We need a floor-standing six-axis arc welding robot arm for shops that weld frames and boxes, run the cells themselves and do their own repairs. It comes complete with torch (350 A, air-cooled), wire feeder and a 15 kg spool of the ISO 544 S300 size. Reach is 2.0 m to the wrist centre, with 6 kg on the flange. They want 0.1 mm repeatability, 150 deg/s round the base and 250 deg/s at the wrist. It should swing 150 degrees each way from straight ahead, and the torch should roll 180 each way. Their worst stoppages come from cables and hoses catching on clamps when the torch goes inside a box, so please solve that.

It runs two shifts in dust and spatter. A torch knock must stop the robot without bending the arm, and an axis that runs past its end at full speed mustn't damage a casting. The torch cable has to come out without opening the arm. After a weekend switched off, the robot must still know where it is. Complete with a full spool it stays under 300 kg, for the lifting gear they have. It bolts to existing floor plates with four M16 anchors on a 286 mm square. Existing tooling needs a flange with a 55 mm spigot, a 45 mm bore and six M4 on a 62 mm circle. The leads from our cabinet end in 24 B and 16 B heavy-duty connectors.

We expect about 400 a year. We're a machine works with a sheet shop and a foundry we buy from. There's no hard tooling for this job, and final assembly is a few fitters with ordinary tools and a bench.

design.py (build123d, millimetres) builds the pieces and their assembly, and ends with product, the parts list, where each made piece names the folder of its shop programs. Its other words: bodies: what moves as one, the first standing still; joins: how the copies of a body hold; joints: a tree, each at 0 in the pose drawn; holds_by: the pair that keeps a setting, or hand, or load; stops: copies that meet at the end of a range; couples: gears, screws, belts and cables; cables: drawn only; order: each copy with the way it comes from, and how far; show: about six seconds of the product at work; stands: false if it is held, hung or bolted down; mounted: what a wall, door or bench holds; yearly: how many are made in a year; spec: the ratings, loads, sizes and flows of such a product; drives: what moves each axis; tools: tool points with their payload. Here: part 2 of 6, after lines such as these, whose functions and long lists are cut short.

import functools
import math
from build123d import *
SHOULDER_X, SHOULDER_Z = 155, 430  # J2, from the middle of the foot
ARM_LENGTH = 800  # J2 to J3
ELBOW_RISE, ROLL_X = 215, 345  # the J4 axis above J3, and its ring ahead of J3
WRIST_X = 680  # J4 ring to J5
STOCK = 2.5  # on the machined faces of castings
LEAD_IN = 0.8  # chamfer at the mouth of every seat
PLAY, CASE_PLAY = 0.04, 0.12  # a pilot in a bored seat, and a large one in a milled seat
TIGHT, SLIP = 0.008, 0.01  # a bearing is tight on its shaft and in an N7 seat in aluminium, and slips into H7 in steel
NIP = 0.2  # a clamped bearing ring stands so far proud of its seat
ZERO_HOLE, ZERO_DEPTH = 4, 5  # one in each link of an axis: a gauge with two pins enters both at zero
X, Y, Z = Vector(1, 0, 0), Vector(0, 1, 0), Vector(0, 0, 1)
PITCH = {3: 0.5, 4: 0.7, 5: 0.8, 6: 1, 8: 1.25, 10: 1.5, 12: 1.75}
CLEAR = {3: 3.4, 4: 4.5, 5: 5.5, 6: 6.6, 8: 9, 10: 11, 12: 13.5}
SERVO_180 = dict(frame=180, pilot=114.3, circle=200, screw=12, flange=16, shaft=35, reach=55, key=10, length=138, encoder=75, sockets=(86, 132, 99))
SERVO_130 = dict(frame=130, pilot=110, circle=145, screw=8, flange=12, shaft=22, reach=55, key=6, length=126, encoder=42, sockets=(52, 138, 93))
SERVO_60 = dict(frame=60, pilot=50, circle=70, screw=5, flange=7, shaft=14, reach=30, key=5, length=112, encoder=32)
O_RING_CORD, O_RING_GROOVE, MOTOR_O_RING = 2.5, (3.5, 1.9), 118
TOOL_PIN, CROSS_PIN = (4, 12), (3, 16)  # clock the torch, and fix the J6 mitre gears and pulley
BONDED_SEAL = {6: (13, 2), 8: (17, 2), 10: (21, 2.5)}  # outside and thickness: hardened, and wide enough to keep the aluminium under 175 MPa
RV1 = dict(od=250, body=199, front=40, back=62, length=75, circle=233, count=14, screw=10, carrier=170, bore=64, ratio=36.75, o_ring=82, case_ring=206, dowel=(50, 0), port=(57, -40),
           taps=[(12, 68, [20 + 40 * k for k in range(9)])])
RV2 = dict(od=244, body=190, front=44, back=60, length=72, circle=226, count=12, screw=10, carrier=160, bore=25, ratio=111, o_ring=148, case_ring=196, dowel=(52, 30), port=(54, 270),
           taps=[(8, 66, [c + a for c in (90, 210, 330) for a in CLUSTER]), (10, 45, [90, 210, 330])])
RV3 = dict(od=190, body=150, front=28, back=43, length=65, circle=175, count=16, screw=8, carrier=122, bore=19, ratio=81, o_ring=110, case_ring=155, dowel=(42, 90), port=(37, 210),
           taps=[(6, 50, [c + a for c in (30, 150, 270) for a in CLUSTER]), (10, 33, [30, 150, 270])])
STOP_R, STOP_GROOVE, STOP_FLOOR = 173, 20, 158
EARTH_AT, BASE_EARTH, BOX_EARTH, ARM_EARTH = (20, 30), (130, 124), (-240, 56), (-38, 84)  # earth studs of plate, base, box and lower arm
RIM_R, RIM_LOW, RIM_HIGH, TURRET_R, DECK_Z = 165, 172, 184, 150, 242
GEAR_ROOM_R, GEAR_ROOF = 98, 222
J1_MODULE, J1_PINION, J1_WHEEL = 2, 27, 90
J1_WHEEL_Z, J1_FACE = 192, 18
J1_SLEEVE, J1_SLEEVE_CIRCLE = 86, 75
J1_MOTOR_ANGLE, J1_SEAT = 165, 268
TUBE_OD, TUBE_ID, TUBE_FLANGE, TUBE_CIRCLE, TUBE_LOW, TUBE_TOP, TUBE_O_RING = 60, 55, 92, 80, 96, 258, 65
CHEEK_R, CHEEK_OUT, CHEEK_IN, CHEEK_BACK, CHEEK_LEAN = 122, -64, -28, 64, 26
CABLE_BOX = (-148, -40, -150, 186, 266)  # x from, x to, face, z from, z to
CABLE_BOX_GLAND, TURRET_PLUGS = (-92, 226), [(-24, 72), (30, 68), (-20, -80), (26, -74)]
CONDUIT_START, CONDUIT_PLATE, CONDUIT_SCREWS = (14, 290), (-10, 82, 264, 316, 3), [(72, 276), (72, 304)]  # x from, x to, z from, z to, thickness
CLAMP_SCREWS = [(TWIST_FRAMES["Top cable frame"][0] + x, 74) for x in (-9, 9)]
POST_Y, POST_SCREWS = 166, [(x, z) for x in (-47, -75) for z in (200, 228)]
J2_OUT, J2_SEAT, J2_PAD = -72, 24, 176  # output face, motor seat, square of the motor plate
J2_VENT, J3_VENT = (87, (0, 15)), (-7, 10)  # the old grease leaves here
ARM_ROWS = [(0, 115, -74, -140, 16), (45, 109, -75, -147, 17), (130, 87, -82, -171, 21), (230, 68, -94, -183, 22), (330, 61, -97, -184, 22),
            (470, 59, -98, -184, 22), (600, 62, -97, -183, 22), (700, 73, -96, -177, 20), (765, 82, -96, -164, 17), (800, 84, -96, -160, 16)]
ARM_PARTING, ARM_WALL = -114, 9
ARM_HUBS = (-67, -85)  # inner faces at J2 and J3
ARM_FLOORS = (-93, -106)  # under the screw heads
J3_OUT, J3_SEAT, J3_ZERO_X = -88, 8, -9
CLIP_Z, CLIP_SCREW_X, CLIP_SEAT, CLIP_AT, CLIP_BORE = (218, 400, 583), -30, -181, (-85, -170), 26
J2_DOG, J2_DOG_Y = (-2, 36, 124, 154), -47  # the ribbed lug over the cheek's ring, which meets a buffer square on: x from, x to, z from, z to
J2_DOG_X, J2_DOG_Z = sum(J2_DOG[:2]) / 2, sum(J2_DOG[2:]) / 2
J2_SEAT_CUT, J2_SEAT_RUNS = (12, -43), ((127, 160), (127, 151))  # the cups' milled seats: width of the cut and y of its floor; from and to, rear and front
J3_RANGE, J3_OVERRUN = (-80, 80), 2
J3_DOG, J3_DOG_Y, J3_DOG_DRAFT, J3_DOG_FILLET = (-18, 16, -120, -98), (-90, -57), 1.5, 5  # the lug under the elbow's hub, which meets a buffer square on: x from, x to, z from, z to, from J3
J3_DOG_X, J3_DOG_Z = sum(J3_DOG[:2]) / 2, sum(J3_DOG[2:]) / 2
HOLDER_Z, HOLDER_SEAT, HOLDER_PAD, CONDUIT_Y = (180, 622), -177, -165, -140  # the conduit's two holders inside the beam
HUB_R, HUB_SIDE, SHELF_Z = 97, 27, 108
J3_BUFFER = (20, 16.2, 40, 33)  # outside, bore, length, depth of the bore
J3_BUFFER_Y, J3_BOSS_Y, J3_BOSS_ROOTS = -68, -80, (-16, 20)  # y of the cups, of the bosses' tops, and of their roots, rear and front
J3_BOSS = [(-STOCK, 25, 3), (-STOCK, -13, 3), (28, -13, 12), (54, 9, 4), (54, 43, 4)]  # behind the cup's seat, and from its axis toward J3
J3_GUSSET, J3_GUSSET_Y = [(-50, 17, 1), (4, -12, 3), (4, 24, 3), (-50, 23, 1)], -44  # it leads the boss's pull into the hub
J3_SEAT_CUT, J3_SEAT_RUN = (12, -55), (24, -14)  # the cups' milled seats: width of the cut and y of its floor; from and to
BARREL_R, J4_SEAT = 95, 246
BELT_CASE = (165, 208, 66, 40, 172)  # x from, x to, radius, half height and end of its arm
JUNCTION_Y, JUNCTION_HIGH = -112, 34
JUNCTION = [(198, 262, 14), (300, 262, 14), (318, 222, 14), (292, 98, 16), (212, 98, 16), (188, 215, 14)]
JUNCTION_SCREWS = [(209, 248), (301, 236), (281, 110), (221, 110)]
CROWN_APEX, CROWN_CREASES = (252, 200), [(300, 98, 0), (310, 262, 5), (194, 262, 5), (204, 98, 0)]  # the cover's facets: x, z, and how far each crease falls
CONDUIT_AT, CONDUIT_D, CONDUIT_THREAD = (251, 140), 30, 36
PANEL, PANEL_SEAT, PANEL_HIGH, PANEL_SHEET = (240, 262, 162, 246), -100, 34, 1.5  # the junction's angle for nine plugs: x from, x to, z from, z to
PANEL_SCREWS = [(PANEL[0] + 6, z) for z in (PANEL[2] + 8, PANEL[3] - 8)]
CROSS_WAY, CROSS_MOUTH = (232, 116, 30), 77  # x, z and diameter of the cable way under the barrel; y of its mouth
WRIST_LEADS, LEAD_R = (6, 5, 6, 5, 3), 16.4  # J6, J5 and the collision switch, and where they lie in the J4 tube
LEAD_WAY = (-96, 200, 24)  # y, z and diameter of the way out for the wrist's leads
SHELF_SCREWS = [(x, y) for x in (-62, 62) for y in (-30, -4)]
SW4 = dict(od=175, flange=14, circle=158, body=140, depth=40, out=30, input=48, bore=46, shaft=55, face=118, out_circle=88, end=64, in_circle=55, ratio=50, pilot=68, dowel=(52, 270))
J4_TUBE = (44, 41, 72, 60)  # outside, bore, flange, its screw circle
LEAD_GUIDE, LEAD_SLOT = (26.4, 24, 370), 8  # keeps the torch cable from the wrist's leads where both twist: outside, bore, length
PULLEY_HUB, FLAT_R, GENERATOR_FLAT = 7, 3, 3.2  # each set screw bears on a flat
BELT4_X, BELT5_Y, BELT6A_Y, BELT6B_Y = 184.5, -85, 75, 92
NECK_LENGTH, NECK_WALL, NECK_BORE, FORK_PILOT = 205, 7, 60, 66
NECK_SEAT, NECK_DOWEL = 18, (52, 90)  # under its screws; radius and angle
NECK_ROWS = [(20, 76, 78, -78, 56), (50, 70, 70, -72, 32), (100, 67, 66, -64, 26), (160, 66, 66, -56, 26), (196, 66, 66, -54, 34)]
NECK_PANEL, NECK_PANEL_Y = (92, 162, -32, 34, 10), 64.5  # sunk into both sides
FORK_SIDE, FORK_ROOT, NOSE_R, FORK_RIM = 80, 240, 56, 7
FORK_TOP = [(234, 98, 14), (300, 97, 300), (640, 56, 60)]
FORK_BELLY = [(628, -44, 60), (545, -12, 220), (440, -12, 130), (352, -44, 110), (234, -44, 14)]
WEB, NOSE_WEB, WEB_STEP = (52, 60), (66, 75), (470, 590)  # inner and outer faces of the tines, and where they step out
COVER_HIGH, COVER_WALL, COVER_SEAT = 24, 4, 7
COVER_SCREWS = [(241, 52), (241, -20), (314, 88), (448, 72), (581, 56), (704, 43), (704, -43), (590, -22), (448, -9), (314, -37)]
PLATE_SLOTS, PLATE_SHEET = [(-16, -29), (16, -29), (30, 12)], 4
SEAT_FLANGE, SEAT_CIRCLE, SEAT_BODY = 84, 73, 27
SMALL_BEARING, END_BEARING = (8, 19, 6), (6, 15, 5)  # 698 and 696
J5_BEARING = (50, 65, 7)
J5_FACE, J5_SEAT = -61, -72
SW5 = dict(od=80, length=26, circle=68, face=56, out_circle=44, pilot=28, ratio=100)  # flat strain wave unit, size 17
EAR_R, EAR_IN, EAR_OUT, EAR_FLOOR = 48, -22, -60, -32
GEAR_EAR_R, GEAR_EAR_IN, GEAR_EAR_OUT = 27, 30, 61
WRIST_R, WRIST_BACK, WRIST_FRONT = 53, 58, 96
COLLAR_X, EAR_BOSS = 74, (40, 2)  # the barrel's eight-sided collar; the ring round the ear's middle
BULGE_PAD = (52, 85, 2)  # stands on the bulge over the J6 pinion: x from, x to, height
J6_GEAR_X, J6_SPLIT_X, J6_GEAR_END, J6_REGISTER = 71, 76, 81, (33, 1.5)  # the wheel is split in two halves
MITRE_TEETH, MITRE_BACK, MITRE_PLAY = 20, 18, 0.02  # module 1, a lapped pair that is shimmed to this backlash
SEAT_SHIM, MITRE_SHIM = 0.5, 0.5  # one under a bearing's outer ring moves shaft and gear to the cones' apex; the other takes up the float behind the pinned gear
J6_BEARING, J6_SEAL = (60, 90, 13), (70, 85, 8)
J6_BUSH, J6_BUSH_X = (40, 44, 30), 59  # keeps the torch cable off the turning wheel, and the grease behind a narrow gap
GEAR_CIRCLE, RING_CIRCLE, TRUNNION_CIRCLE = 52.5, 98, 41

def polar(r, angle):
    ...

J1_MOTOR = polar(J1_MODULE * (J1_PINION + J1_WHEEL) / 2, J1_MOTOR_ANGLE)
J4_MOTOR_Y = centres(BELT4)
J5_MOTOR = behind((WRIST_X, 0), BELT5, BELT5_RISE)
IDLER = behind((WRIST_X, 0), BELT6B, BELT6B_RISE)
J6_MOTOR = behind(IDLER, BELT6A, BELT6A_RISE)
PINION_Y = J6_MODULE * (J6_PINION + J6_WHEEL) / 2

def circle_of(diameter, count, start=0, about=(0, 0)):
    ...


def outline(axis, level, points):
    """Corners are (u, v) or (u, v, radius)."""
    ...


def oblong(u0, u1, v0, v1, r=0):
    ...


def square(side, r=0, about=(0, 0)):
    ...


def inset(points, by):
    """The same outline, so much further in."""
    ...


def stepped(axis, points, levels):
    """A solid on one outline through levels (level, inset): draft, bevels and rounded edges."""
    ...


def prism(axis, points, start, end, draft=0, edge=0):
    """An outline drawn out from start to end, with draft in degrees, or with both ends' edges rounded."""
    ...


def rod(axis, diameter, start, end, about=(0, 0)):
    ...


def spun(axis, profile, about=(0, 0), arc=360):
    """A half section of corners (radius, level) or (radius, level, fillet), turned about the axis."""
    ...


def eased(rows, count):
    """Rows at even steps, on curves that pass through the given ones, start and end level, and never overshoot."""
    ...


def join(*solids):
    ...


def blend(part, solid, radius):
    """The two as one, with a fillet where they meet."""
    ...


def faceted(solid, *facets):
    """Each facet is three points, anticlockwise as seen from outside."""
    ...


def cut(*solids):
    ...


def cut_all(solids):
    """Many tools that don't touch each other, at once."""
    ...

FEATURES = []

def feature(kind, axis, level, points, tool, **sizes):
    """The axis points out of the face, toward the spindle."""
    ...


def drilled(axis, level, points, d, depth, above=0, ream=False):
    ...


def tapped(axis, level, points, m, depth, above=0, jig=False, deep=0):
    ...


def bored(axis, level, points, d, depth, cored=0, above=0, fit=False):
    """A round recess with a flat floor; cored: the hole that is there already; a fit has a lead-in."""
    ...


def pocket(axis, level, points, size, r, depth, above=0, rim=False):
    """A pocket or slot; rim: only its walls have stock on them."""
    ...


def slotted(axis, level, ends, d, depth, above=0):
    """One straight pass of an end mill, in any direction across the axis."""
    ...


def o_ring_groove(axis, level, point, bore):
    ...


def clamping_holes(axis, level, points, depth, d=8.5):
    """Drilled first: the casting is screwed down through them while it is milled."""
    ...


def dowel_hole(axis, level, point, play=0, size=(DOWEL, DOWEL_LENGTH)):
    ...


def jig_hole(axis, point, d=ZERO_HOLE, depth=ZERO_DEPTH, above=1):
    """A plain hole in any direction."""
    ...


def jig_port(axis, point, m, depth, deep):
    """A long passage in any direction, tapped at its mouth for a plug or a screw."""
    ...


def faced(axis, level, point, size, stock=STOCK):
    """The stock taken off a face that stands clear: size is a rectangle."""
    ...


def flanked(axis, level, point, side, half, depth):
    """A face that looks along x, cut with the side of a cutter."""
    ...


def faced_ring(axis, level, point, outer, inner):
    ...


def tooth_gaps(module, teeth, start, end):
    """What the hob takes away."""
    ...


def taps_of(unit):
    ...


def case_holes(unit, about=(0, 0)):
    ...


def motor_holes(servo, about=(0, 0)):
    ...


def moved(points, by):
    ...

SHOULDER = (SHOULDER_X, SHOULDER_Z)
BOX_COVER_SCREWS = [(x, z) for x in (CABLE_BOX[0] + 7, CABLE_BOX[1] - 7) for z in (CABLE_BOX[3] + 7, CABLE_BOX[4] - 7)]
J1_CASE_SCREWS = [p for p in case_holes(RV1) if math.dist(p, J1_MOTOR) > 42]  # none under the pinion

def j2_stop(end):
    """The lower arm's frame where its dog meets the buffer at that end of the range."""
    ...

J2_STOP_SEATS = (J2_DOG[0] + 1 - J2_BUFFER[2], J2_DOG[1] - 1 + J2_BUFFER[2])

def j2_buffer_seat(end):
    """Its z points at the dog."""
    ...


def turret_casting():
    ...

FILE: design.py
def make_turret():
    with BuildPart() as turret:
        add(turret_casting())
        faced_ring(-Z, RIM_LOW, (0, 0), 2 * STOP_R + 30, 2 * GEAR_ROOM_R - 4)
        bored(-Z, RIM_LOW, [(0, 0)], RV1["body"] + CASE_PLAY, 16, cored=2 * GEAR_ROOM_R - 2, fit=True)
        bored(-Z, GEAR_ROOF - STOCK, [(0, 0)], TUBE_FLANGE + 4, STOCK, cored=54)
        bored(-Z, GEAR_ROOF, [(0, 0)], TUBE_OD + PLAY, TUBE_TOP - GEAR_ROOF, cored=54, fit=True)
        o_ring_groove(-Z, RIM_LOW, (0, 0), RV1["case_ring"])
        o_ring_groove(-Z, GEAR_ROOF, (0, 0), TUBE_O_RING)
        tapped(-Z, GEAR_ROOF, circle_of(TUBE_CIRCLE, 4, 45), 4, 9)
        tapped(-Z, RIM_LOW, J1_CASE_SCREWS, 10, 20)
        tapped(-Z, RIM_LOW, [(STOP_R, 0)], 12, 24)
        pocket(Z, J1_SEAT + STOCK, [J1_MOTOR], (142, 142), 10, STOCK, above=0.5)
        bored(Z, J1_SEAT, [J1_MOTOR], SERVO_130["pilot"] + PLAY, 4, cored=68, fit=True)
        tapped(Z, J1_SEAT, motor_holes(SERVO_130, J1_MOTOR), 8, 16)
        o_ring_groove(Z, J1_SEAT, J1_MOTOR, MOTOR_O_RING)
        clamping_holes(Z, DECK_Z, TURRET_PLUGS, DECK_Z - GEAR_ROOF + STOCK + 1)
        tapped(Z, DECK_Z, TURRET_PLUGS, 10, DECK_Z - GEAR_ROOF + STOCK + 3, jig=True)  # grease ports
        bored(Y, CHEEK_IN + STOCK, [SHOULDER], 2 * CHEEK_R + 4, STOCK, cored=RV2["body"] - 2 * STOCK, above=0.5)
        bored(Y, CHEEK_IN, [SHOULDER], RV2["body"] + CASE_PLAY, CHEEK_IN - CHEEK_OUT + 1, cored=RV2["body"] - 2 * STOCK, fit=True)
        tapped(Y, CHEEK_IN, case_holes(RV2, SHOULDER), 10, 20)
        faced(Y, POST_Y, (-61, 213), (58, 54))
        tapped(Y, POST_Y, POST_SCREWS, 8, 18)
        pocket(-Y, CABLE_BOX[2] - STOCK, [((CABLE_BOX[0] + CABLE_BOX[1]) / 2, (CABLE_BOX[3] + CABLE_BOX[4]) / 2 + 3)], (120, 88), 10, STOCK, above=0.5)
        tapped(-Y, CABLE_BOX[2], BOX_COVER_SCREWS, 4, 9)
        tapped(-Y, CHEEK_OUT, CONDUIT_SCREWS, 5, 11, jig=True)
        tapped(Z, DECK_Z, CLAMP_SCREWS, 6, 13.5, jig=True)
        for end, run in enumerate(J2_SEAT_RUNS):
            seat, (wide, floor) = Plane(j2_buffer_seat(end)), J2_SEAT_CUT
            ends = [(j2_stop(end) * Pos(J2_STOP_SEATS[end], 0, z)).position + seat.z_dir * wide / 2 for z in run]
            slotted(-Y, CHEEK_OUT, [(p.X, p.Z) for p in ends], wide, floor - CHEEK_OUT, above=1)
            jig_port(seat.z_dir, seat.origin, 10, 18, 22)
        jig_hole(-Y, (0, -RIM_R, RIM_LOW + 5))  # zeros of J1 and J2
        jig_hole(Z, (SHOULDER_X + J2_DOG_X, CHEEK_IN - 8, SHOULDER_Z + CHEEK_R - 1), depth=3)
    return turret.part


PLATE_FACE = J2_OUT + RV2["back"]
PLATE_RIM = PLATE_FACE + 14
PLATE_DISH = [(106, PLATE_RIM - 3), (102.5, 7, 4), (84, 12.5)]  # radius and y: 7.5 of wall round the corner of the reducer's seat


@functools.cache
def motor_plate_outside():
    low, h = PLATE_FACE - STOCK, J2_PAD / 2
    with BuildPart() as plate:
        join(spun(Y, [(0, low), (CHEEK_R, low), (CHEEK_R - 0.4, PLATE_RIM - 3, 2), *PLATE_DISH, (0, PLATE_DISH[-1][1])]),
             prism(Y, [(h, 12 - h, 6), (h, h - 12, 6), (h - 12, h, 6), (12 - h, h, 6), (-h, h - 12, 6), (-h, 12 - h, 6), (12 - h, -h, 6), (h - 12, -h, 6)], low + 1, J2_SEAT + STOCK, draft=1.5))
        add([spun(Y, [(0, PLATE_FACE), (8.8, PLATE_FACE), (8.2, PLATE_RIM + STOCK), (0, PLATE_RIM + STOCK)], p) for p in case_holes(RV2)])
        web = prism(Y, oblong(100, RV2["circle"] / 2, -7, 7), PLATE_RIM - 4, PLATE_RIM + STOCK, draft=3)  # joins each boss to the dish
        add([web.rotate(Axis.Y, 30 * k) for k in range(RV2["count"])])
        rib = Solid.make_loft([outline(Y, PLATE_RIM - 4, oblong(70, 119, -4, 4)), outline(Y, J2_SEAT - 3, oblong(70, 86, -2.5, 2.5))])
        add([rib.rotate(Axis.Y, 15 + 30 * k) for k in range(12) if k % 3 != 1])
    return plate.part


def motor_plate_core():
    return spun(Y, [(0, -34), (91, -34), (92.5, PLATE_FACE - STOCK), (92, PLATE_RIM - 3.5, 3), (60, PLATE_RIM - 3.5, 4), (40, 10), (40, J2_SEAT + STOCK), (39, 46), (0, 46)])


def make_j2_motor_plate():
    with BuildPart() as plate:
        add(motor_plate_outside())
        cut(motor_plate_core())
        faced_ring(-Y, PLATE_FACE, (0, 0), 2 * CHEEK_R + 4, 180)
        bored(-Y, PLATE_FACE, [(0, 0)], RV2["body"] + CASE_PLAY, 13, cored=170, fit=True)
        bored(-Y, PLATE_RIM - 3.5, [(0, 0)], 176, 2.5, cored=100)
        o_ring_groove(-Y, PLATE_FACE, (0, 0), RV2["case_ring"])
        faced(Y, J2_SEAT, (0, 0), (J2_PAD + 2, J2_PAD + 2))
        bored(Y, J2_SEAT, [(0, 0)], SERVO_180["pilot"] + PLAY, 4, cored=80, fit=True)
        bored(Y, PLATE_RIM + STOCK, case_holes(RV2), 18, STOCK, above=0.5)
        drilled(-Y, PLATE_FACE, case_holes(RV2), CLEAR[10], 18)
        tapped(Y, J2_SEAT, motor_holes(SERVO_180), 12, 17)
        o_ring_groove(Y, J2_SEAT, (0, 0), MOTOR_O_RING)
        tapped(Z, J2_VENT[0], [J2_VENT[1]], 10, 14, above=6, jig=True, deep=50)
    return plate.part


def arm_section(row, wall=0):
    """Half the section, from the inner face round to the outer; the sides lean in from the parting."""
    _, half, inner, outer, bevel = row
    knee = outer + 1.15 * bevel
    points = [(0, inner), (half - 0.06 * (inner - ARM_PARTING), inner, 11), (half, ARM_PARTING), (half - 0.06 * (ARM_PARTING - knee), knee, 8), (half - bevel, outer, 8), (0, outer)]
    return [(0, inner - wall), (half - wall - 1, inner - wall, 8), (half - wall - 1, outer + wall + bevel, 6), (half - wall - bevel, outer + wall, 6), (0, outer + wall)] if wall else points


def arm_loft(rows, wall=0):
    both = lambda half: half[1:-1] + [(-p[0], *p[1:]) for p in half[-2:0:-1]]
    return Solid.make_loft([outline(Z, row[0], both(arm_section(row, wall))) for row in rows])


ARM_ENDS = ((0, 0), (0, ARM_LENGTH))
ARM_PLUGS = [moved([polar(*unit["port"])], end)[0] for unit, end in zip((RV2, RV3), ARM_ENDS)]


@functools.cache
def arm_outside():
    with BuildPart() as arm:
        join(arm_loft(eased(ARM_ROWS, 21)), spun(Y, arm_section(ARM_ROWS[0]), ARM_ENDS[0], 180), spun(Y, arm_section(ARM_ROWS[-1]), ARM_ENDS[1], -180))
        for end, face, r in zip(ARM_ENDS, ARM_HUBS, (102, 72)):
            join(spun(Y, [(0, -100), (r + 1.5, -100), (r, face + STOCK), (0, face + STOCK)], end))
        rib = lambda z, half, y: outline(Z, z, [(J2_DOG_X - half, -108), (J2_DOG_X + half, -108), (J2_DOG_X + 0.5 * half, y), (J2_DOG_X - 0.5 * half, y)])
        join(prism(Y, oblong(*J2_DOG, 3), -100, J2_DOG_Y + STOCK, draft=1.5),
             prism(Y, oblong(J2_DOG[0] + 2, J2_DOG[1] - 2, 96, J2_DOG[2] + 6, 3), -99, ARM_HUBS[0] - 1, draft=2),
             Solid.make_loft([rib(J2_DOG[3] - 4, 12, -70), rib(340, 5, -98)]),
             blend(prism(Y, oblong(-26, 34, 668, 742, 4), -104, -84, draft=3),
                   prism(Y, moved(oblong(*J3_DOG, 3), ARM_ENDS[1]), *J3_DOG_Y, draft=J3_DOG_DRAFT), J3_DOG_FILLET))  # dog and zero mark of J3, on its pad
    return arm.part


@functools.cache
def arm_core():
    """The hollow beam, and the two windows over the screw clusters, which are its prints."""
    windows = ([(-44, 156, 14), (-117, -90, 86), (117, -90, 86), (44, 156, 14)], [(-36, 648, 12), (36, 648, 12), (74, ARM_LENGTH + 63, 60), (-74, ARM_LENGTH + 63, 60)])
    with BuildPart() as core:
        add(arm_loft(eased(ARM_ROWS, 21)[3:18], ARM_WALL))
        for window, floor in zip(windows, ARM_FLOORS):
            join(stepped(Y, window, [(floor + 2, 5), (floor - 2, 1.5), (ARM_PARTING, 0), (-215, 2)]))
        cut(spun(Y, [(0, -80), (9, -80), (8, ARM_FLOORS[0] - 3.5), (0, ARM_FLOORS[0] - 3.5)], ARM_EARTH),
            *(spun(Y, [(0, -190), (15, -190), (12, HOLDER_PAD), (0, HOLDER_PAD)], (0, z)) for z in HOLDER_Z))
        for side in (-1, 1):  # ribs on the floors of both windows
            cut(prism(Y, oblong(14 * side - 4, 14 * side + 4, 104, 176, 3), -84, ARM_FLOORS[0] - 10, draft=3),
                prism(Y, [(side * x, z, 2) for x, z in ((22, 636), (30, 636), (13, 732), (5, 732))], -100, ARM_FLOORS[1] - 8, draft=3))
        for end, unit, floor in zip(ARM_ENDS, (RV2, RV3), ARM_FLOORS):
            cut(spun(Y, [(0, floor + 3), (0.17 * unit["carrier"], floor + 3), (0.14 * unit["carrier"], floor - 5, 3), (0, floor - 5)], end))
            (m, r, _), (_, inner, angles) = unit["taps"]
            for a in angles:  # a pad under each cluster
                pad = [(*polar(inner - 17, a), 9), (*polar(r + 14, a - 40), 7), (*polar(r + 13, a), 30), (*polar(r + 14, a + 40), 7)]
                cut(prism(Y, moved(pad, end), floor + 3, floor - 1.5))
    return core.part


def make_lower_arm():
    with BuildPart() as arm:
        add(arm_outside())
        cut(arm_core())
        for end, unit, face, out, floor, plug in zip(ARM_ENDS, (RV2, RV3), ARM_HUBS, (J2_OUT, J3_OUT), ARM_FLOORS, ARM_PLUGS):
            bored(Y, face + STOCK, [end], unit["carrier"] + 50 if unit is RV2 else 148, STOCK, above=0.5)
            bored(Y, face, [end], unit["carrier"] + PLAY, face - out, fit=True)
            for m, points in taps_of(unit):
                bored(-Y, floor - 1.5, moved(points, end), BONDED_SEAL[m][0] + 2, 1.5, above=0.5)
                drilled(Y, out, moved(points, end), CLEAR[m], out - floor + 1)
            clamping_holes(Y, face + STOCK, [plug], face + STOCK - floor + 2)
            tapped(Y, out, [plug], 10, out - floor + 2, jig=True)  # grease port
            o_ring_groove(Y, out, end, unit["o_ring"])
            dowel_hole(Y, out, *moved([polar(*unit["dowel"])], end))
        pocket(Y, J2_DOG_Y + STOCK, [(J2_DOG_X, J2_DOG_Z)], (48, 40), 6, STOCK, above=0.5)
        drilled(Y, J2_DOG_Y, [(J2_DOG_X, J2_DOG_Z)], ZERO_HOLE, ZERO_DEPTH)  # zeros of J2 and J3
        drilled(Y, J3_DOG_Y[1], [(J3_ZERO_X, 694)], ZERO_HOLE, ZERO_DEPTH)
        bored(-Y, ARM_FLOORS[0] - 3.5, [ARM_EARTH], 20, 1.5, above=0.5)
        tapped(-Y, ARM_FLOORS[0] - 2, [ARM_EARTH], 6, 13, jig=True)
        bored(-Y, HOLDER_SEAT - 7, [(0, z) for z in HOLDER_Z], 14, 7)
        drilled(-Y, HOLDER_SEAT, [(0, z) for z in HOLDER_Z], CLEAR[6], HOLDER_PAD - HOLDER_SEAT + 1)
        for z in CLIP_Z:
            pocket(-Y, CLIP_SEAT - 4, [(CLIP_SCREW_X - 16, z)], (48, 14), 4, 4)
            tapped(-Y, CLIP_SEAT, [(CLIP_SCREW_X, z)], 5, 9)
    return arm.part


ROLL_AXIS = (0, ELBOW_RISE)


def belt_case(by=0):
    _, _, r, half, end = BELT_CASE
    points = [(-r, -r, r - 0.5), (0.42 * r, -r, r - 0.5), (r + 8, -half, 20), (end, -half, 12), (end, half, 12), (r + 8, half, 20), (0.42 * r, r, r - 0.5), (-r, r, r - 0.5)]
    return moved(inset(points, by), ROLL_AXIS)


REAR_SCREWS = moved([polar(BELT_CASE[2] - 4.5, a) for a in (85, 148, 212, 275)] + [(y, z * (BELT_CASE[3] - 4.5)) for y in (88, 152) for z in (-1, 1)], ROLL_AXIS)
J4_MOTOR = (J4_MOTOR_Y, ELBOW_RISE)


def elbow_body():
    """The J3 hub flows into the strut, the strut into the saddle, and the saddle into the J4 barrel."""
    top = SHELF_Z - 4
    side = [(-HUB_R, -HUB_R, HUB_R - 1), (35, -HUB_R, HUB_R - 1), (180, 24, 300), (262, 66, 40), (282, top, 14), (282, 134, 12), (196, 134, 14), (164, top, 30), (-HUB_R, top, 14)]
    strut = prism(Y, side, J3_OUT + RV3["back"] + 4, HUB_SIDE, edge=9)
    saddle = prism(X, [(-92, 200, 16), (-92, 100, 22), (-56, 86, 30), (CROSS_MOUTH - 1, 86, 22), (CROSS_MOUTH - 1, 200, 16)], 203, 306, edge=12)
    barrel = spun(X, [(0, 200), (74, 200, 6), (BARREL_R - 0.5, 222, 14), (BARREL_R, ROLL_X + STOCK), (0, ROLL_X + STOCK)], ROLL_AXIS)
    pad = prism(Z, oblong(244, 292, -24, 24, 8), ELBOW_RISE + 80, ELBOW_RISE + 110, draft=8)  # for equipment
    return blend(blend(blend(saddle, strut, 12), barrel, 14), pad, 6)


def j3_buffer_seat(end):
    """In the elbow's frame. Its z points at the dog where that meets the cup, just past that end of the range, and its x toward J3's side."""
    side, (outside, _, length, _) = 2 * end - 1, J3_BUFFER
    lean = (J3_BUFFER_Y - outside / 2 - J3_DOG_Y[0]) * math.tan(math.radians(J3_DOG_DRAFT))
    return Rot(0, -J3_RANGE[end] - side * J3_OVERRUN, 0) * Plane((J3_DOG[end] + side * (length - lean), J3_BUFFER_Y, J3_DOG_Z), Z, X * -side).location


def behind_j3_seat(end, points):
    seat = Plane(j3_buffer_seat(end))
    return [(p.X, p.Z, *r) for back, inward, *r in points for p in [seat.from_local_coords((inward, 0, -back))]]

@functools.cache
def elbow_casting():
    with BuildPart() as elbow:
        join(elbow_body(),
             rod(Y, RV3["od"] + 1, J3_OUT + RV3["back"] - STOCK, -18),
             prism(X, belt_case(), BELT_CASE[0] - STOCK, BELT_CASE[1] + STOCK),
             prism(Y, JUNCTION, JUNCTION_Y - STOCK, -50),
             rod(Y, 46, 20, CROSS_MOUTH + STOCK, CROSS_WAY[:2]),
             prism(Y, oblong(326, ROLL_X + STOCK, ELBOW_RISE - 13, ELBOW_RISE + 13, 2), -BARREL_R - 6, -BARREL_R + 4),  # zero mark of J4
             *(prism(Z, oblong(x - 18, x + 18, -40, 26, 4), 92, SHELF_Z + STOCK) for x in (-62, 62)))
        cut(spun(Y, [(0, -60), (RV3["body"] / 2 - STOCK, -60), (RV3["body"] / 2 - STOCK, -19, 4), (30, -19), (30, J3_SEAT + STOCK), (82, J3_SEAT + STOCK, 2), (82, 50), (0, 50)]),
            spun(X, [(0, 190), (48, 190), (48, 205), (72, 205, 2), (72, J4_SEAT - 12), (67.5, J4_SEAT - 10), (67.5, J4_SEAT + STOCK), (88.5, J4_SEAT + STOCK), (88.5, 360), (0, 360)], ROLL_AXIS),
            prism(X, belt_case(9), 150, BELT_CASE[1] - 6 - STOCK),
            prism(Y, [(104, 2, 10), (196, 60, 10), (190, 90, 8), (92, 90, 8)], -60, HUB_SIDE - 10),  # pocket in the strut
            prism(Y, [(218, 250, 8), (286, 250, 8), (296, 218, 8), (274, 122, 8), (228, 122, 8), (206, 214, 8)], -130, -97),
            prism(Y, oblong(222, 276, 120, 150, 10), -120, -82),
            prism(Y, oblong(219, 262, 106, 138, 12), -106, -52),
            rod(Y, CROSS_WAY[2], -60, 90, CROSS_WAY[:2]),
            rod(X, SERVO_60["pilot"] - 2 * STOCK, 190, 220, J4_MOTOR),
            rod(X, LEAD_WAY[2] - 2 * STOCK, 180, 210, LEAD_WAY[:2]),
            rod(X, LEAD_WAY[2] + 1, 208, 240, LEAD_WAY[:2]))
        join(prism(Y, oblong(*PANEL, 4), PANEL_SEAT - STOCK, -95))
        for end, root in enumerate(J3_BOSS_ROOTS):
            join(prism(Y, behind_j3_seat(end, J3_BOSS), J3_BOSS_Y, root, edge=2), prism(Y, behind_j3_seat(end, J3_GUSSET), J3_GUSSET_Y, root - 2))
    return elbow.part


def make_elbow():
    face = J3_OUT + RV3["back"]
    with BuildPart() as elbow:
        add(elbow_casting())
        bored(-Y, face - STOCK, [(0, 0)], 2 * HUB_R + 2, STOCK, cored=RV3["body"] - 2 * STOCK, above=0.5)
        bored(-Y, face, [(0, 0)], RV3["body"] + CASE_PLAY, 23, cored=RV3["body"] - 2 * STOCK, fit=True)
        tapped(-Y, face, case_holes(RV3), 8, 17.5)
        o_ring_groove(-Y, face, (0, 0), RV3["case_ring"])
        tapped(-X, -HUB_R, [J3_VENT], 10, 14, above=1, jig=True, deep=72)
        for end in (0, 1):
            seat, (wide, floor) = Plane(j3_buffer_seat(end)), J3_SEAT_CUT
            slotted(-Y, J3_BOSS_Y, behind_j3_seat(end, [(-wide / 2, inward) for inward in J3_SEAT_RUN]), wide, floor - J3_BOSS_Y, above=1)
            jig_port(seat.z_dir, seat.origin, 10, 18, 22)
        faced(-Y, JUNCTION_Y, (253, 180), (134, 168))
        tapped(-Y, JUNCTION_Y, JUNCTION_SCREWS, 4, 9)
        pocket(-Y, PANEL_SEAT - STOCK, [(sum(PANEL[:2]) / 2, sum(PANEL[2:]) / 2)], (PANEL[1] - PANEL[0] + 5, PANEL[3] - PANEL[2] + 4), 4, STOCK, above=0.5)
        tapped(-Y, PANEL_SEAT, PANEL_SCREWS, 4, 8)
        jig_hole(-Z, (J3_ZERO_X, -10, 0.5 - HUB_R))  # zeros of J3 and J4
        for side in (-1, 1):
            jig_hole(-Y, (ROLL_X - 9, -BARREL_R - 6, ELBOW_RISE + 7 * side))
        bored(Y, HUB_SIDE, [(0, 0)], 169, HUB_SIDE - J3_SEAT - 2, cored=160, above=0.5)
        bored(Y, J3_SEAT + STOCK, [(0, 0)], 169, STOCK, cored=60)
        bored(Y, J3_SEAT, [(0, 0)], SERVO_130["pilot"] + PLAY, 4, cored=60, fit=True)
        tapped(Y, J3_SEAT, motor_holes(SERVO_130), 8, 16)
        o_ring_groove(Y, J3_SEAT, (0, 0), MOTOR_O_RING)
        bored(Y, CROSS_MOUTH + STOCK, [CROSS_WAY[:2]], 48, STOCK, cored=CROSS_WAY[2], above=0.5)
        bored(Y, CROSS_MOUTH, [CROSS_WAY[:2]], CROSS_WAY[2] + 4, 9, cored=CROSS_WAY[2])
        drilled(Y, BELT_CASE[4], [(BELT_CASE[1] - 10, ELBOW_RISE)], CLEAR[4], 10)  # belt tension screw
        faced_ring(X, ROLL_X, ROLL_AXIS, 2 * BARREL_R + 16, 174)
        bored(X, J4_SEAT + STOCK, [ROLL_AXIS], SW4["od"] + 1, STOCK, cored=135)
        bored(X, J4_SEAT, [ROLL_AXIS], SW4["body"] + PLAY, 12, cored=135, fit=True)
        tapped(X, J4_SEAT, circle_of(SW4["circle"], 12, 15, ROLL_AXIS), 6, 13, jig=True)
        flanked(Y, BELT_CASE[4], (BELT_CASE[1], ELBOW_RISE), 1, 58, BELT_CASE[4] - BARREL_R - 0.5)  # seat of the J4 motor
        faced(-X, BELT_CASE[0], (53, ELBOW_RISE), (242, 136))
        tapped(-X, BELT_CASE[0], REAR_SCREWS, 4, 9)
        bored(-X, 187, [LEAD_WAY[:2]], LEAD_WAY[2], 22, cored=LEAD_WAY[2] - 2 * STOCK)
        pocket(-X, BELT_CASE[1] - 6 - STOCK, [J4_MOTOR], (63, 61), 4, STOCK)
        pocket(-X, BELT_CASE[1] - 6, [J4_MOTOR], (SERVO_60["pilot"] + 3, SERVO_60["pilot"] + 0.1), 25, 7, rim=True)
        drilled(-X, BELT_CASE[1] - 6, motor_holes(SERVO_60, J4_MOTOR), 8.5, 7)  # oversize, so that the motor can slide
        for x in (-62, 62):
            pocket(Z, SHELF_Z + STOCK, [(x, -7)], (44, 74), 6, STOCK, above=0.5)
        tapped(Z, SHELF_Z, SHELF_SCREWS, 6, 11)
    return elbow.part


def crowned(solid, top):
    """Three facets fall away from the apex; the fourth stays level, round the conduit."""
    apex, creases = (CROWN_APEX[0], top, CROWN_APEX[1]), [(x, top + fall, z) for x, z, fall in CROWN_CREASES]
    return faceted(solid, *((apex, a, b) for a, b in zip(creases, creases[1:])))


def junction_cover_outside():
    top = JUNCTION_Y - JUNCTION_HIGH
    return crowned(stepped(Y, JUNCTION, [(JUNCTION_Y + STOCK, 0), (top + 16, 0.5), (top + 2, 8.5), (top, 12)]), top)


def junction_cover_room():
    top = JUNCTION_Y - JUNCTION_HIGH
    room = crowned(stepped(Y, JUNCTION, [(JUNCTION_Y + STOCK, 5.5), (top + 16, 6.2), (top + 5, 12.5)]), top + 5)
    outward = lambda v, middle: v + math.copysign(16, v - middle)  # each screw's boss fills its corner
    return room.cut(*(prism(Y, square(52, 10, (outward(x, 253), outward(z, 180))), top, JUNCTION_Y + 5, draft=2) for x, z in JUNCTION_SCREWS))


def make_junction_cover():
    with BuildPart() as cover:
        add(junction_cover_outside())
        cut(junction_cover_room())
        faced(Y, JUNCTION_Y, (253, 180), (134, 168))
        bored(-Y, JUNCTION_Y - JUNCTION_HIGH, JUNCTION_SCREWS, 9, JUNCTION_HIGH - 13)
        drilled(Y, JUNCTION_Y, JUNCTION_SCREWS, CLEAR[4], 14)
        bored(-Y, JUNCTION_Y - JUNCTION_HIGH, [CONDUIT_AT], CONDUIT_THREAD + 0.4, 6)
    return cover.part


NECK_SCREWS, FORK_SCREWS = circle_of(SW4["out_circle"], 6), circle_of(SW4["out_circle"], 6, 30)
FORK_DOWEL = (58, 75)  # radius and angle


def neck_loft(rows, wall=0):
    """The top and the belly lean in from the parting at y = 0."""
    def section(x, half, top, bottom, r):
        half, top, bottom, r = half - wall, top - wall, bottom + wall, r - wall
        return outline(X, x, [(0, top), (-half, top - 3, r), (-half, bottom + 3, r), (0, bottom), (half, bottom + 3, r), (half, top - 3, r)])
    return Solid.make_loft([section(*row) for row in rows])


@functools.cache
def neck_outside():
    with BuildPart() as neck:
        join(spun(X, [(0, -4), (BARREL_R - 1, -4), (BARREL_R - 1, 16, 10), (72, 38, 20), (52, 48), (0, 50)]),
             neck_loft(eased(NECK_ROWS, 9)),
             spun(X, [(0, NECK_LENGTH - 26), (56, NECK_LENGTH - 26), (68, NECK_LENGTH - 12, 6), (68, NECK_LENGTH + 4), (0, NECK_LENGTH + 4)]),
             prism(Y, oblong(2, 15, -13, 13, 2), -BARREL_R + 8, -BARREL_R - 6, draft=2))  # zero mark of J4
        cut(*(prism(Y, oblong(*NECK_PANEL), side * (NECK_PANEL_Y + 6), side * NECK_PANEL_Y, draft=25) for side in (-1, 1)))
        ends = [(-2.4, 0), (-0.2, -120), (NECK_LENGTH + 0.5, -120), (NECK_LENGTH + 2.8, 0), (NECK_LENGTH + 0.5, 120), (-0.2, 120)]
        add(prism(Z, ends, -120, 120), mode=Mode.INTERSECT)  # draft on both end faces
    return neck.part


@functools.cache
def neck_core():
    with BuildPart() as core:
        join(neck_loft(eased(NECK_ROWS, 9)[:-1], NECK_WALL), rod(X, NECK_BORE, -40, NECK_LENGTH + 40))
    return core.part


def make_neck():
    with BuildPart() as neck:
        add(neck_outside())
        cut(neck_core())
        faced_ring(-X, 1, (0, 0), 2 * BARREL_R + 4, NECK_BORE - 4)
        bored(-X, 1, [(0, 0)], SW4["face"] + CASE_PLAY, 4, cored=NECK_BORE, fit=True)
        drilled(-X, 5, NECK_SCREWS, CLEAR[8], NECK_SEAT - 3)
        dowel_hole(-X, 5, polar(*NECK_DOWEL), PLAY)
        faced_ring(X, NECK_LENGTH, (0, 0), 142, NECK_BORE - 4)
        bored(X, NECK_LENGTH, [(0, 0)], FORK_PILOT + PLAY, 5, cored=NECK_BORE, fit=True)
        bored(X, NECK_LENGTH, NECK_SCREWS, 16, NECK_LENGTH - NECK_SEAT)  # the driver's way, down to the seats of the screws
        tapped(X, NECK_LENGTH, FORK_SCREWS, 8, 21)
        dowel_hole(X, NECK_LENGTH, polar(*FORK_DOWEL))
        for side in (-1, 1):
            jig_hole(-Y, (8.5, -BARREL_R - 6, 7 * side))  # zero of J4
    return neck.part


def fork_outline():
    corner = lambda angle: (*moved([polar(NOSE_R / math.cos(math.radians(25)), angle)], (WRIST_X, 0))[0], NOSE_R - 0.5)
    return [*FORK_TOP, *(corner(a) for a in (72, 24, -24, -72)), (WRIST_X - 14, -NOSE_R - 1, NOSE_R - 20), *FORK_BELLY]


def plate_screws(motor):
    return moved(PLATE_SLOTS, motor)


@functools.cache
def fork_casting():
    shape, side = fork_outline(), FORK_SIDE + STOCK
    floor = [(200, WEB[1] + 2), (WEB_STEP[0], WEB[1] + 2), (WEB_STEP[1], NOSE_WEB[1]), (760, NOSE_WEB[1]), (760, 100), (200, 100)]
    slot = [(FORK_ROOT + 1, WEB[0], 0), (WEB_STEP[0] + 4, WEB[0], 0), (WEB_STEP[1] + 4, NOSE_WEB[0], 0), (760, NOSE_WEB[0], 0)]
    slot = prism(Z, slot + [(x, -y, r) for x, y, r in slot[::-1]], -90, 130)
    deck = prism(Y, [(200, 91), (300, 90), (600, 53), (600, 140), (200, 140)], -90, 90) - prism(Z, oblong(470, 800, -70, 70, 69), -90, 150)
    belt_room = prism(Y, inset(shape, FORK_RIM), 40, 100).cut(*(rod(Y, 12, 30, 110, p) for p in COVER_SCREWS)) & prism(Z, floor, -90, 130)
    with BuildPart() as fork:
        join(prism(Y, shape, -side, side), spun(X, [(0, NECK_LENGTH - 4 - STOCK), (36, NECK_LENGTH - 4 - STOCK), (36, NECK_LENGTH - STOCK), (68, NECK_LENGTH - STOCK), (68, 216, 6), (58, FORK_ROOT + 1), (0, FORK_ROOT + 1)]))
        cut(slot - deck, belt_room, belt_room.mirror(Plane.XZ), rod(X, 52, 190, 250))
        join(rod(Y, 62, -NOSE_WEB[0] - 1, J5_FACE + STOCK, (WRIST_X, 0)))
    return fork.part


def make_fork():
    nose = [(WRIST_X, 0)]
    with BuildPart() as fork:
        add(fork_casting())
        for side, motor in ((Y, J6_MOTOR), (-Y, J5_MOTOR)):
            faced(side, side.Y * FORK_SIDE, (485, 21), (508, 160))
            tapped(side, side.Y * FORK_SIDE, COVER_SCREWS, 4, 9)
            pocket(side, side.Y * (WEB[1] + 2), moved([(6, -6)], motor), (70, 60), 5, 2)
            pocket(side, side.Y * WEB[1], [motor], (45, 42), 4, 9)
            tapped(side, side.Y * WEB[1], plate_screws(motor), 4, 9.5)
        bored(Y, WEB[1] + 2, [IDLER], SEAT_FLANGE + 4, 2)
        bored(Y, WEB[1], [IDLER], SEAT_BODY + 4, 9)
        tapped(Y, WEB[1], circle_of(SEAT_CIRCLE, 3, 0, IDLER), 4, 9.5)
        bored(Y, NOSE_WEB[1], nose, J5_BEARING[1] - TIGHT, J5_BEARING[2], fit=True)
        bored(Y, NOSE_WEB[1] - J5_BEARING[2], nose, J5_BEARING[1] - 5, 3)
        bored(-Y, -NOSE_WEB[1], nose, 58, NOSE_WEB[1] + J5_SEAT)
        bored(-Y, J5_SEAT, nose, SW5["pilot"] + PLAY, 15, fit=True)
        drilled(-Y, J5_SEAT, circle_of(SW5["out_circle"], 8, 22.5, nose[0]), CLEAR[4], 15)
        pocket(X, WRIST_X + 33, [(J5_FACE + 11, 0)], (22, 90), 10, 66, rim=True)  # the face that the J5 reducer bears on
        ring = spun(Z, oblong(FORK_PILOT / 2, 72, 0, 8))
        faced_ring(-X, NECK_LENGTH - 4, (0, 0), 132, 48)
        feature("spigot", -X, NECK_LENGTH, [(0, 0)], ring, d=FORK_PILOT, outer=140, above=4)
        drilled(-X, NECK_LENGTH, FORK_SCREWS, CLEAR[8], FORK_ROOT - NECK_LENGTH + 2)
        dowel_hole(-X, NECK_LENGTH, polar(*FORK_DOWEL), PLAY)
        jig_hole(X, (WRIST_X + NOSE_R, -NOSE_WEB[0] - 4, 0), depth=3, above=2)  # zero of J5
    return fork.part


def cover_outside(side):
    """Its rim lies on y = 0."""
    return stepped(Y, fork_outline(), [(side.Y * y, by) for y, by in ((-STOCK, 0), (8, 0.4), (COVER_HIGH - 2, 8.5), (COVER_HIGH, 12.5))])


def cover_room(side):
    room = stepped(Y, fork_outline(), [(side.Y * y, by) for y, by in ((-STOCK, COVER_WALL), (8, COVER_WALL + 0.8), (COVER_HIGH - COVER_WALL, 12))])
    return room.cut(*(spun(side, [(0, -5), (7, -5), (8, COVER_HIGH), (0, COVER_HIGH)], p) for p in COVER_SCREWS))


def fork_cover(side):
    with BuildPart() as cover:
        add(cover_outside(side))
        cut(cover_room(side))
        faced(-side, 0, (485, 21), (508, 160))
        bored(side, side.Y * COVER_HIGH, COVER_SCREWS, 10, COVER_HIGH - COVER_SEAT)
        drilled(-side, 0, COVER_SCREWS, CLEAR[4], COVER_SEAT + 1)
    return cover.part


def make_left_cover():
    return fork_cover(Y)


def make_right_cover():
    return fork_cover(-Y)


RING_SCREWS = circle_of(RING_CIRCLE, 8, 22.5)
EAR_SCREWS = circle_of(SW5["circle"], 12, 15)[2:-2]
PINION_BEARINGS = (MITRE_BACK, 59.5)  # where each begins
EAR_CAP, J6_PORT = 13, (0, GEAR_CIRCLE / 2)


@functools.cache
def wrist_casting():
    ear = lambda r, half: [(-r, -r, r - 0.5), (14, -r, r - 0.5), (WRIST_BACK + 8, -half), (WRIST_BACK + 8, half), (14, r, r - 0.5), (-r, r, r - 0.5)]
    with BuildPart() as wrist:
        join(spun(X, [(0, WRIST_BACK), (WRIST_R, WRIST_BACK, 8), (WRIST_R, WRIST_FRONT + STOCK), (0, WRIST_FRONT + STOCK)]),
             prism(X, [(*p, 8) for p in circle_of((2 * WRIST_R + 1) / math.cos(math.pi / 8), 8, 22.5)], COLLAR_X, WRIST_FRONT + STOCK),
             spun(Y, [(0, EAR_IN - 1), (EAR_BOSS[0] / 2, EAR_IN - 1), (EAR_BOSS[0] / 2, EAR_IN + EAR_BOSS[1], 1), (0, EAR_IN + EAR_BOSS[1])]),
             stepped(Y, ear(EAR_R, 30), [(EAR_OUT - STOCK, 0), (EAR_IN - 3, 0), (EAR_IN, 3)]),
             prism(X, oblong(EAR_OUT - STOCK + 0.5, -30, -29, 29, 8), WRIST_BACK, WRIST_FRONT - 6),
             stepped(Y, ear(GEAR_EAR_R, 20), [(GEAR_EAR_IN, 3), (GEAR_EAR_IN + 3, 0), (GEAR_EAR_OUT + STOCK, 0)]),
             prism(X, oblong(34, GEAR_EAR_OUT + STOCK - 0.5, -22, 22, 6), WRIST_BACK - 8, WRIST_FRONT + STOCK))  # bulge over the J6 pinion
        cut(spun(X, [(0, 30), (20, 30), (20.5, WRIST_BACK + 8), (38, WRIST_BACK + 8, 1), (38.5, 110), (0, 110)]),
            rod(Y, SW5["od"] - 2 * STOCK, -70, EAR_FLOOR - STOCK))
    return wrist.part


def make_wrist_housing():
    middle, shaft = [(0, 0)], [(PINION_Y, 0)]
    with BuildPart() as wrist:
        add(wrist_casting())
        faced_ring(X, WRIST_FRONT - NIP, (0, 0), 2 * WRIST_R + 32, 72)
        bored(X, WRIST_FRONT - NIP, middle, J6_BEARING[1], J6_BEARING[2] - NIP, cored=76, fit=True)
        bored(X, WRIST_FRONT - J6_BEARING[2], middle, 82, 16, cored=76)
        bored(X, WRIST_BACK + 8, middle, J6_BUSH[1], WRIST_BACK + 8 - J6_BUSH_X, cored=40, fit=True)
        tapped(X, WRIST_FRONT - NIP, RING_SCREWS, 3, 8)
        tapped(-X, WRIST_BACK, [J6_PORT], 4, 10, jig=True)  # grease goes in here
        for angle in (45, 90, 135, 225, 270, 315):
            way = Vector(0, *polar(1, angle))
            jig_hole(way, way * (WRIST_R + 0.5) + X * (WRIST_FRONT - 8), 5, 2)
        faced(-Y, EAR_OUT, (22, 0), (144, 100))
        bored(-Y, EAR_OUT, middle, SW5["od"] + PLAY, EAR_FLOOR - EAR_OUT, fit=True)
        bored(-Y, EAR_FLOOR, middle, EAR_CAP, EAR_IN + EAR_BOSS[1] + 1 - EAR_FLOOR)
        bored(-Y, EAR_FLOOR, middle, END_BEARING[1] - TIGHT, END_BEARING[2], cored=EAR_CAP, fit=True)
        jig_hole(-Y, (NOSE_R + 8, EAR_OUT, 0))  # zero of J5
        drilled(-Y, EAR_FLOOR, EAR_SCREWS, CLEAR[3], 12)
        faced(Y, GEAR_EAR_OUT, (35, 0), (130, 60))
        pocket(Y, GEAR_EAR_OUT, [(BULGE_PAD[0] - 10, 0), (BULGE_PAD[1] + 10, 0)], (20, 70), 6, BULGE_PAD[2], above=0.2)
        bored(Y, GEAR_EAR_OUT, middle, 26 + PLAY, 27, fit=True)
        tapped(Y, GEAR_EAR_OUT, circle_of(TRUNNION_CIRCLE, 4, 45), 4, 8)
        bored(-X, -GEAR_EAR_R, shaft, 23, GEAR_EAR_R + MITRE_BACK - 1)
        bored(-X, MITRE_BACK - 1, shaft, 17.5, J6_GEAR_END + 1.5 - MITRE_BACK)
        bored(-X, MITRE_BACK - 1, shaft, SMALL_BEARING[1] - TIGHT, PINION_BEARINGS[1] + SMALL_BEARING[2] + SEAT_SHIM - MITRE_BACK + 1, cored=17.5, fit=True)
    return wrist.part


# ======== Turned pieces: each about its own z ========
def turned(profile):
    """Corners (radius, z) of the half section; a third number is a chamfer."""
    corners = []
    for before, p, after in zip(profile[-1:] + profile, profile, profile[1:] + profile[:1]):
        toward = lambda q: tuple(a + (b - a) * p[2] / math.dist(p[:2], q[:2]) for a, b in zip(p[:2], q[:2]))
        corners += [toward(before), toward(after)] if len(p) > 2 else [p]
    FEATURES.append(dict(kind="profile", corners=corners))
    with BuildSketch(Plane.XZ) as section:
        Polygon(*corners, align=None)
    revolve(section.sketch, Axis.Z)


def cross_tapped(z, angle, radius, m, depth):
    """A radial thread for a set screw."""
    way = Vector(*polar(1, angle), 0)
    FEATURES.append(dict(kind="cross", axis=way, points=[way * radius + Z * z], d=m, core=round(m - PITCH[m], 1), depth=depth, deep=depth + 2 * PITCH[m]))
    cut(Solid.make_cylinder(m / 2, depth + 1, Plane(origin=way * (radius + 1) + Z * z, z_dir=-way)))


def make_j1_tube():
    seat, length, r, bore = GEAR_ROOF - TUBE_LOW, TUBE_TOP - TUBE_LOW, TUBE_OD / 2, TUBE_ID / 2
    with BuildPart() as tube:
        turned([(bore, 0, 0.5), (r, 0, 1), (r, seat - 5), (TUBE_FLANGE / 2, seat - 5, 0.5), (TUBE_FLANGE / 2, seat, 0.5), (r, seat), (r, length, 1), (bore, length, 0.5)])
        drilled(Z, seat, circle_of(TUBE_CIRCLE, 4, 45), CLEAR[4], 6)
    return tube.part


def make_j1_wheel():
    tip, seat = J1_MODULE * (J1_WHEEL + 2) / 2, (J1_SLEEVE + PLAY) / 2
    with BuildPart() as wheel:
        turned([(32, 3), (seat, 3), (seat, 0, LEAD_IN), (tip, 0, 0.5), (tip, J1_FACE, 0.5), (50, J1_FACE, 0.5), (50, 11, 0.8), (32, 11)])
        drilled(Z, 11, circle_of(J1_SLEEVE_CIRCLE, 6), CLEAR[5], 9)
        cut(tooth_gaps(J1_MODULE, J1_WHEEL, -1, J1_FACE + 1))
    return wheel.part


J1_PINION_Z, J1_PINION_SEAT, J1_WASHER = J1_WHEEL_Z - 1, 21, 5
J1_PINION_LENGTH = J1_SEAT - 3 - J1_PINION_Z


def keyway_top(servo):
    return servo["shaft"] / 2 + 0.45 * servo["key"]


def keyway(servo, start, end, play=0.04):
    return prism(Z, oblong(0, keyway_top(servo), -(servo["key"] + play) / 2, (servo["key"] + play) / 2), start, end)


def make_j1_pinion():
    tip, bore, face = J1_MODULE * (J1_PINION + 2) / 2, (SERVO_130["shaft"] + 0.02) / 2, J1_FACE + 2
    with BuildPart() as pinion:
        turned([(16, 0, 0.5), (tip, 0, 0.5), (tip, face, 0.5), (20, face, 1), (20, J1_PINION_LENGTH, 1), (bore, J1_PINION_LENGTH, 0.5), (bore, J1_PINION_SEAT), (16, J1_PINION_SEAT)])
        cut(keyway(SERVO_130, J1_PINION_SEAT - 1, J1_PINION_LENGTH + 1), tooth_gaps(J1_MODULE, J1_PINION, -1, face + 1))
    return pinion.part


J4_FACE = J4_SEAT + SW4["out"]
J4_HUB_LENGTH, J4_HUB_FLOOR = ROLL_X + 5 - J4_FACE, 12


def make_j4_hub():
    r, bore, clear, pilot = SW4["face"] / 2, SW4["bore"] / 2, SW4["shaft"] / 2 + 1, (SW4["pilot"] - PLAY) / 2
    with BuildPart() as hub:
        turned([(bore, 2), (clear, 2), (clear, -3), (pilot, -3, 0.5), (pilot, 0), (r, 0, 0.5), (r, J4_HUB_LENGTH, LEAD_IN), (bore, J4_HUB_LENGTH, 3)])
        dowel_hole(-Z, 0, polar(*SW4["dowel"]))
        bored(Z, J4_HUB_LENGTH, circle_of(SW4["out_circle"], 12, 15), 11, J4_HUB_LENGTH - J4_HUB_FLOOR)
        drilled(-Z, 0, circle_of(SW4["out_circle"], 12, 15), CLEAR[6], J4_HUB_FLOOR + 1)
        tapped(Z, J4_HUB_LENGTH, NECK_SCREWS, 8, 19)
        dowel_hole(Z, J4_HUB_LENGTH, polar(*NECK_DOWEL))
    return hub.part


REAR_SHEET = 4


def make_j4_tube():
    r, bore, flange, length = J4_TUBE[0] / 2, J4_TUBE[1] / 2, J4_TUBE[2] / 2, J4_FACE + 8 - (BELT_CASE[0] - REAR_SHEET)
    with BuildPart() as tube:
        turned([(bore, -4, 1), (flange, -4, 0.8), (flange, 0), (r, 0), (r, length, 0.3), (bore, length, 0.6)])
        drilled(-Z, -4, circle_of(J4_TUBE[3], 4, 45), CLEAR[4], 5)
    return tube.part


def make_lead_guide():
    """A flange on the J4 tube's, with a window that holds the leads off its edge, and a liner for the torch cable.
    The plugged leads go through the empty tube first, and then sideways through the slot into the window."""
    r, bore, length = LEAD_GUIDE[0] / 2, LEAD_GUIDE[1] / 2, LEAD_GUIDE[2]
    window = [(r, -1), (LEAD_R + 4.7, -1), (LEAD_R + 3.2, 1.5), (LEAD_R + 3.2, 5), (r, 5)]
    with BuildPart() as guide:
        add(spun(Z, [(bore, 0, 1), (J4_TUBE[2] / 2, 0, 1), (J4_TUBE[2] / 2, 4), (r, 4), (r, length), (bore, length)]))
        cut(spun(Z, window, arc=128).rotate(Axis.Z, 116), prism(Z, oblong(-J4_TUBE[2], -LEAD_R, -LEAD_SLOT / 2, LEAD_SLOT / 2), -1, 5))
        cut_all(rod(Z, CLEAR[4], -1, 5, p) for p in circle_of(J4_TUBE[3], 4, 45))
    return guide.part


def flat(z, long=6):
    pocket(X, SMALL_BEARING[0] / 2, [(0, z)], (16, long), 2.5, SMALL_BEARING[0] / 2 - FLAT_R, above=0.2)


def pin_hole(z):
    drilled(X, SMALL_BEARING[0] / 2, [(0, z)], CROSS_PIN[0], SMALL_BEARING[0] + 1.5, above=0.2, ream=True)


def shaft(profile, flats=()):
    with BuildPart() as piece:
        turned(profile)
        for z in flats:
            flat(z)
    return piece.part


SHAFT_R, END_R, TRUNNION_R = (SMALL_BEARING[0] + 0.01) / 2, (END_BEARING[0] + TIGHT) / 2, (J5_BEARING[0] + TIGHT) / 2  # m5, m5, k5: shaft and seat take 0.011 at most, of the 0.014 to 0.029 that a C4 bearing has
SEAT_R = (SMALL_BEARING[1] + SLIP) / 2
J5_SHAFT_Y = J5_FACE + 21

def make_j5_shaft():  # z runs outward; the wave generator sits between its collar and the bearing in the wrist's ear
    end = J5_SHAFT_Y - EAR_FLOOR - END_BEARING[2]
    with BuildPart() as piece:
        turned([(0, end), (END_R, end, 0.3), (END_R, -5.5), (SHAFT_R, -5.5, 0.3), (SHAFT_R, 16), (5.25, 16), (5.25, 27), (SHAFT_R, 27), (SHAFT_R, 57, 0.4), (0, 57)])
        pocket(X, SMALL_BEARING[0] / 2, [(0, 4.5)], (16, 22), 2.5, SMALL_BEARING[0] / 2 - GENERATOR_FLAT, above=0.2)  # drives the generator
        flat(55.5, 10)
    return piece.part


def make_j5_seat():  # z runs outward from the tine's outer face
    pilot = SW5["pilot"] / 2
    with BuildPart() as seat:
        turned([(SEAT_R, -14, 0.5), (pilot, -14, LEAD_IN), (pilot, 0), (27, 0), (27, 3, 0.5), (8.5, 3), (8.5, 1), (SEAT_R, 1)])
        drilled(Z, 3, circle_of(SW5["out_circle"], 8, 22.5), CLEAR[4], 4)
    return seat.part


def make_idler_seat():  # z runs outward from the web
    r, w = SEAT_BODY / 2, SMALL_BEARING[2]
    with BuildPart() as seat:
        turned([(SEAT_R, -20, 0.4), (r, -20, 0.5), (r, 0), (SEAT_FLANGE / 2, 0), (SEAT_FLANGE / 2, 3, 0.5), (SEAT_R, 3, 0.4), (SEAT_R, 3 - w), (8, 3 - w), (8, w - 20), (SEAT_R, w - 20)])
        pocket(Z, 3, circle_of(SEAT_CIRCLE, 3), (7, CLEAR[4]), CLEAR[4] / 2, 4)  # slots to tension the second belt
    return seat.part


HUB_TO_BELT, IDLER_START = PULLEY_HUB + 5, WEB[1] - 20


def make_idler_shaft():
    return shaft([(0, -2), (5.25, -2, 0.3), (5.25, 0), (SHAFT_R, 0), (SHAFT_R, 57, 0.4), (0, 57)], flats=[y - HUB_TO_BELT + PULLEY_HUB / 2 - IDLER_START for y in (BELT6A_Y, BELT6B_Y)])


MITRE_Y, MITRE_PIN = PINION_Y + MITRE_BACK, MITRE_BACK - 3.5
MITRE_START = MITRE_Y - 9.5
TRUNNION_END = FORK_SIDE - GEAR_EAR_OUT
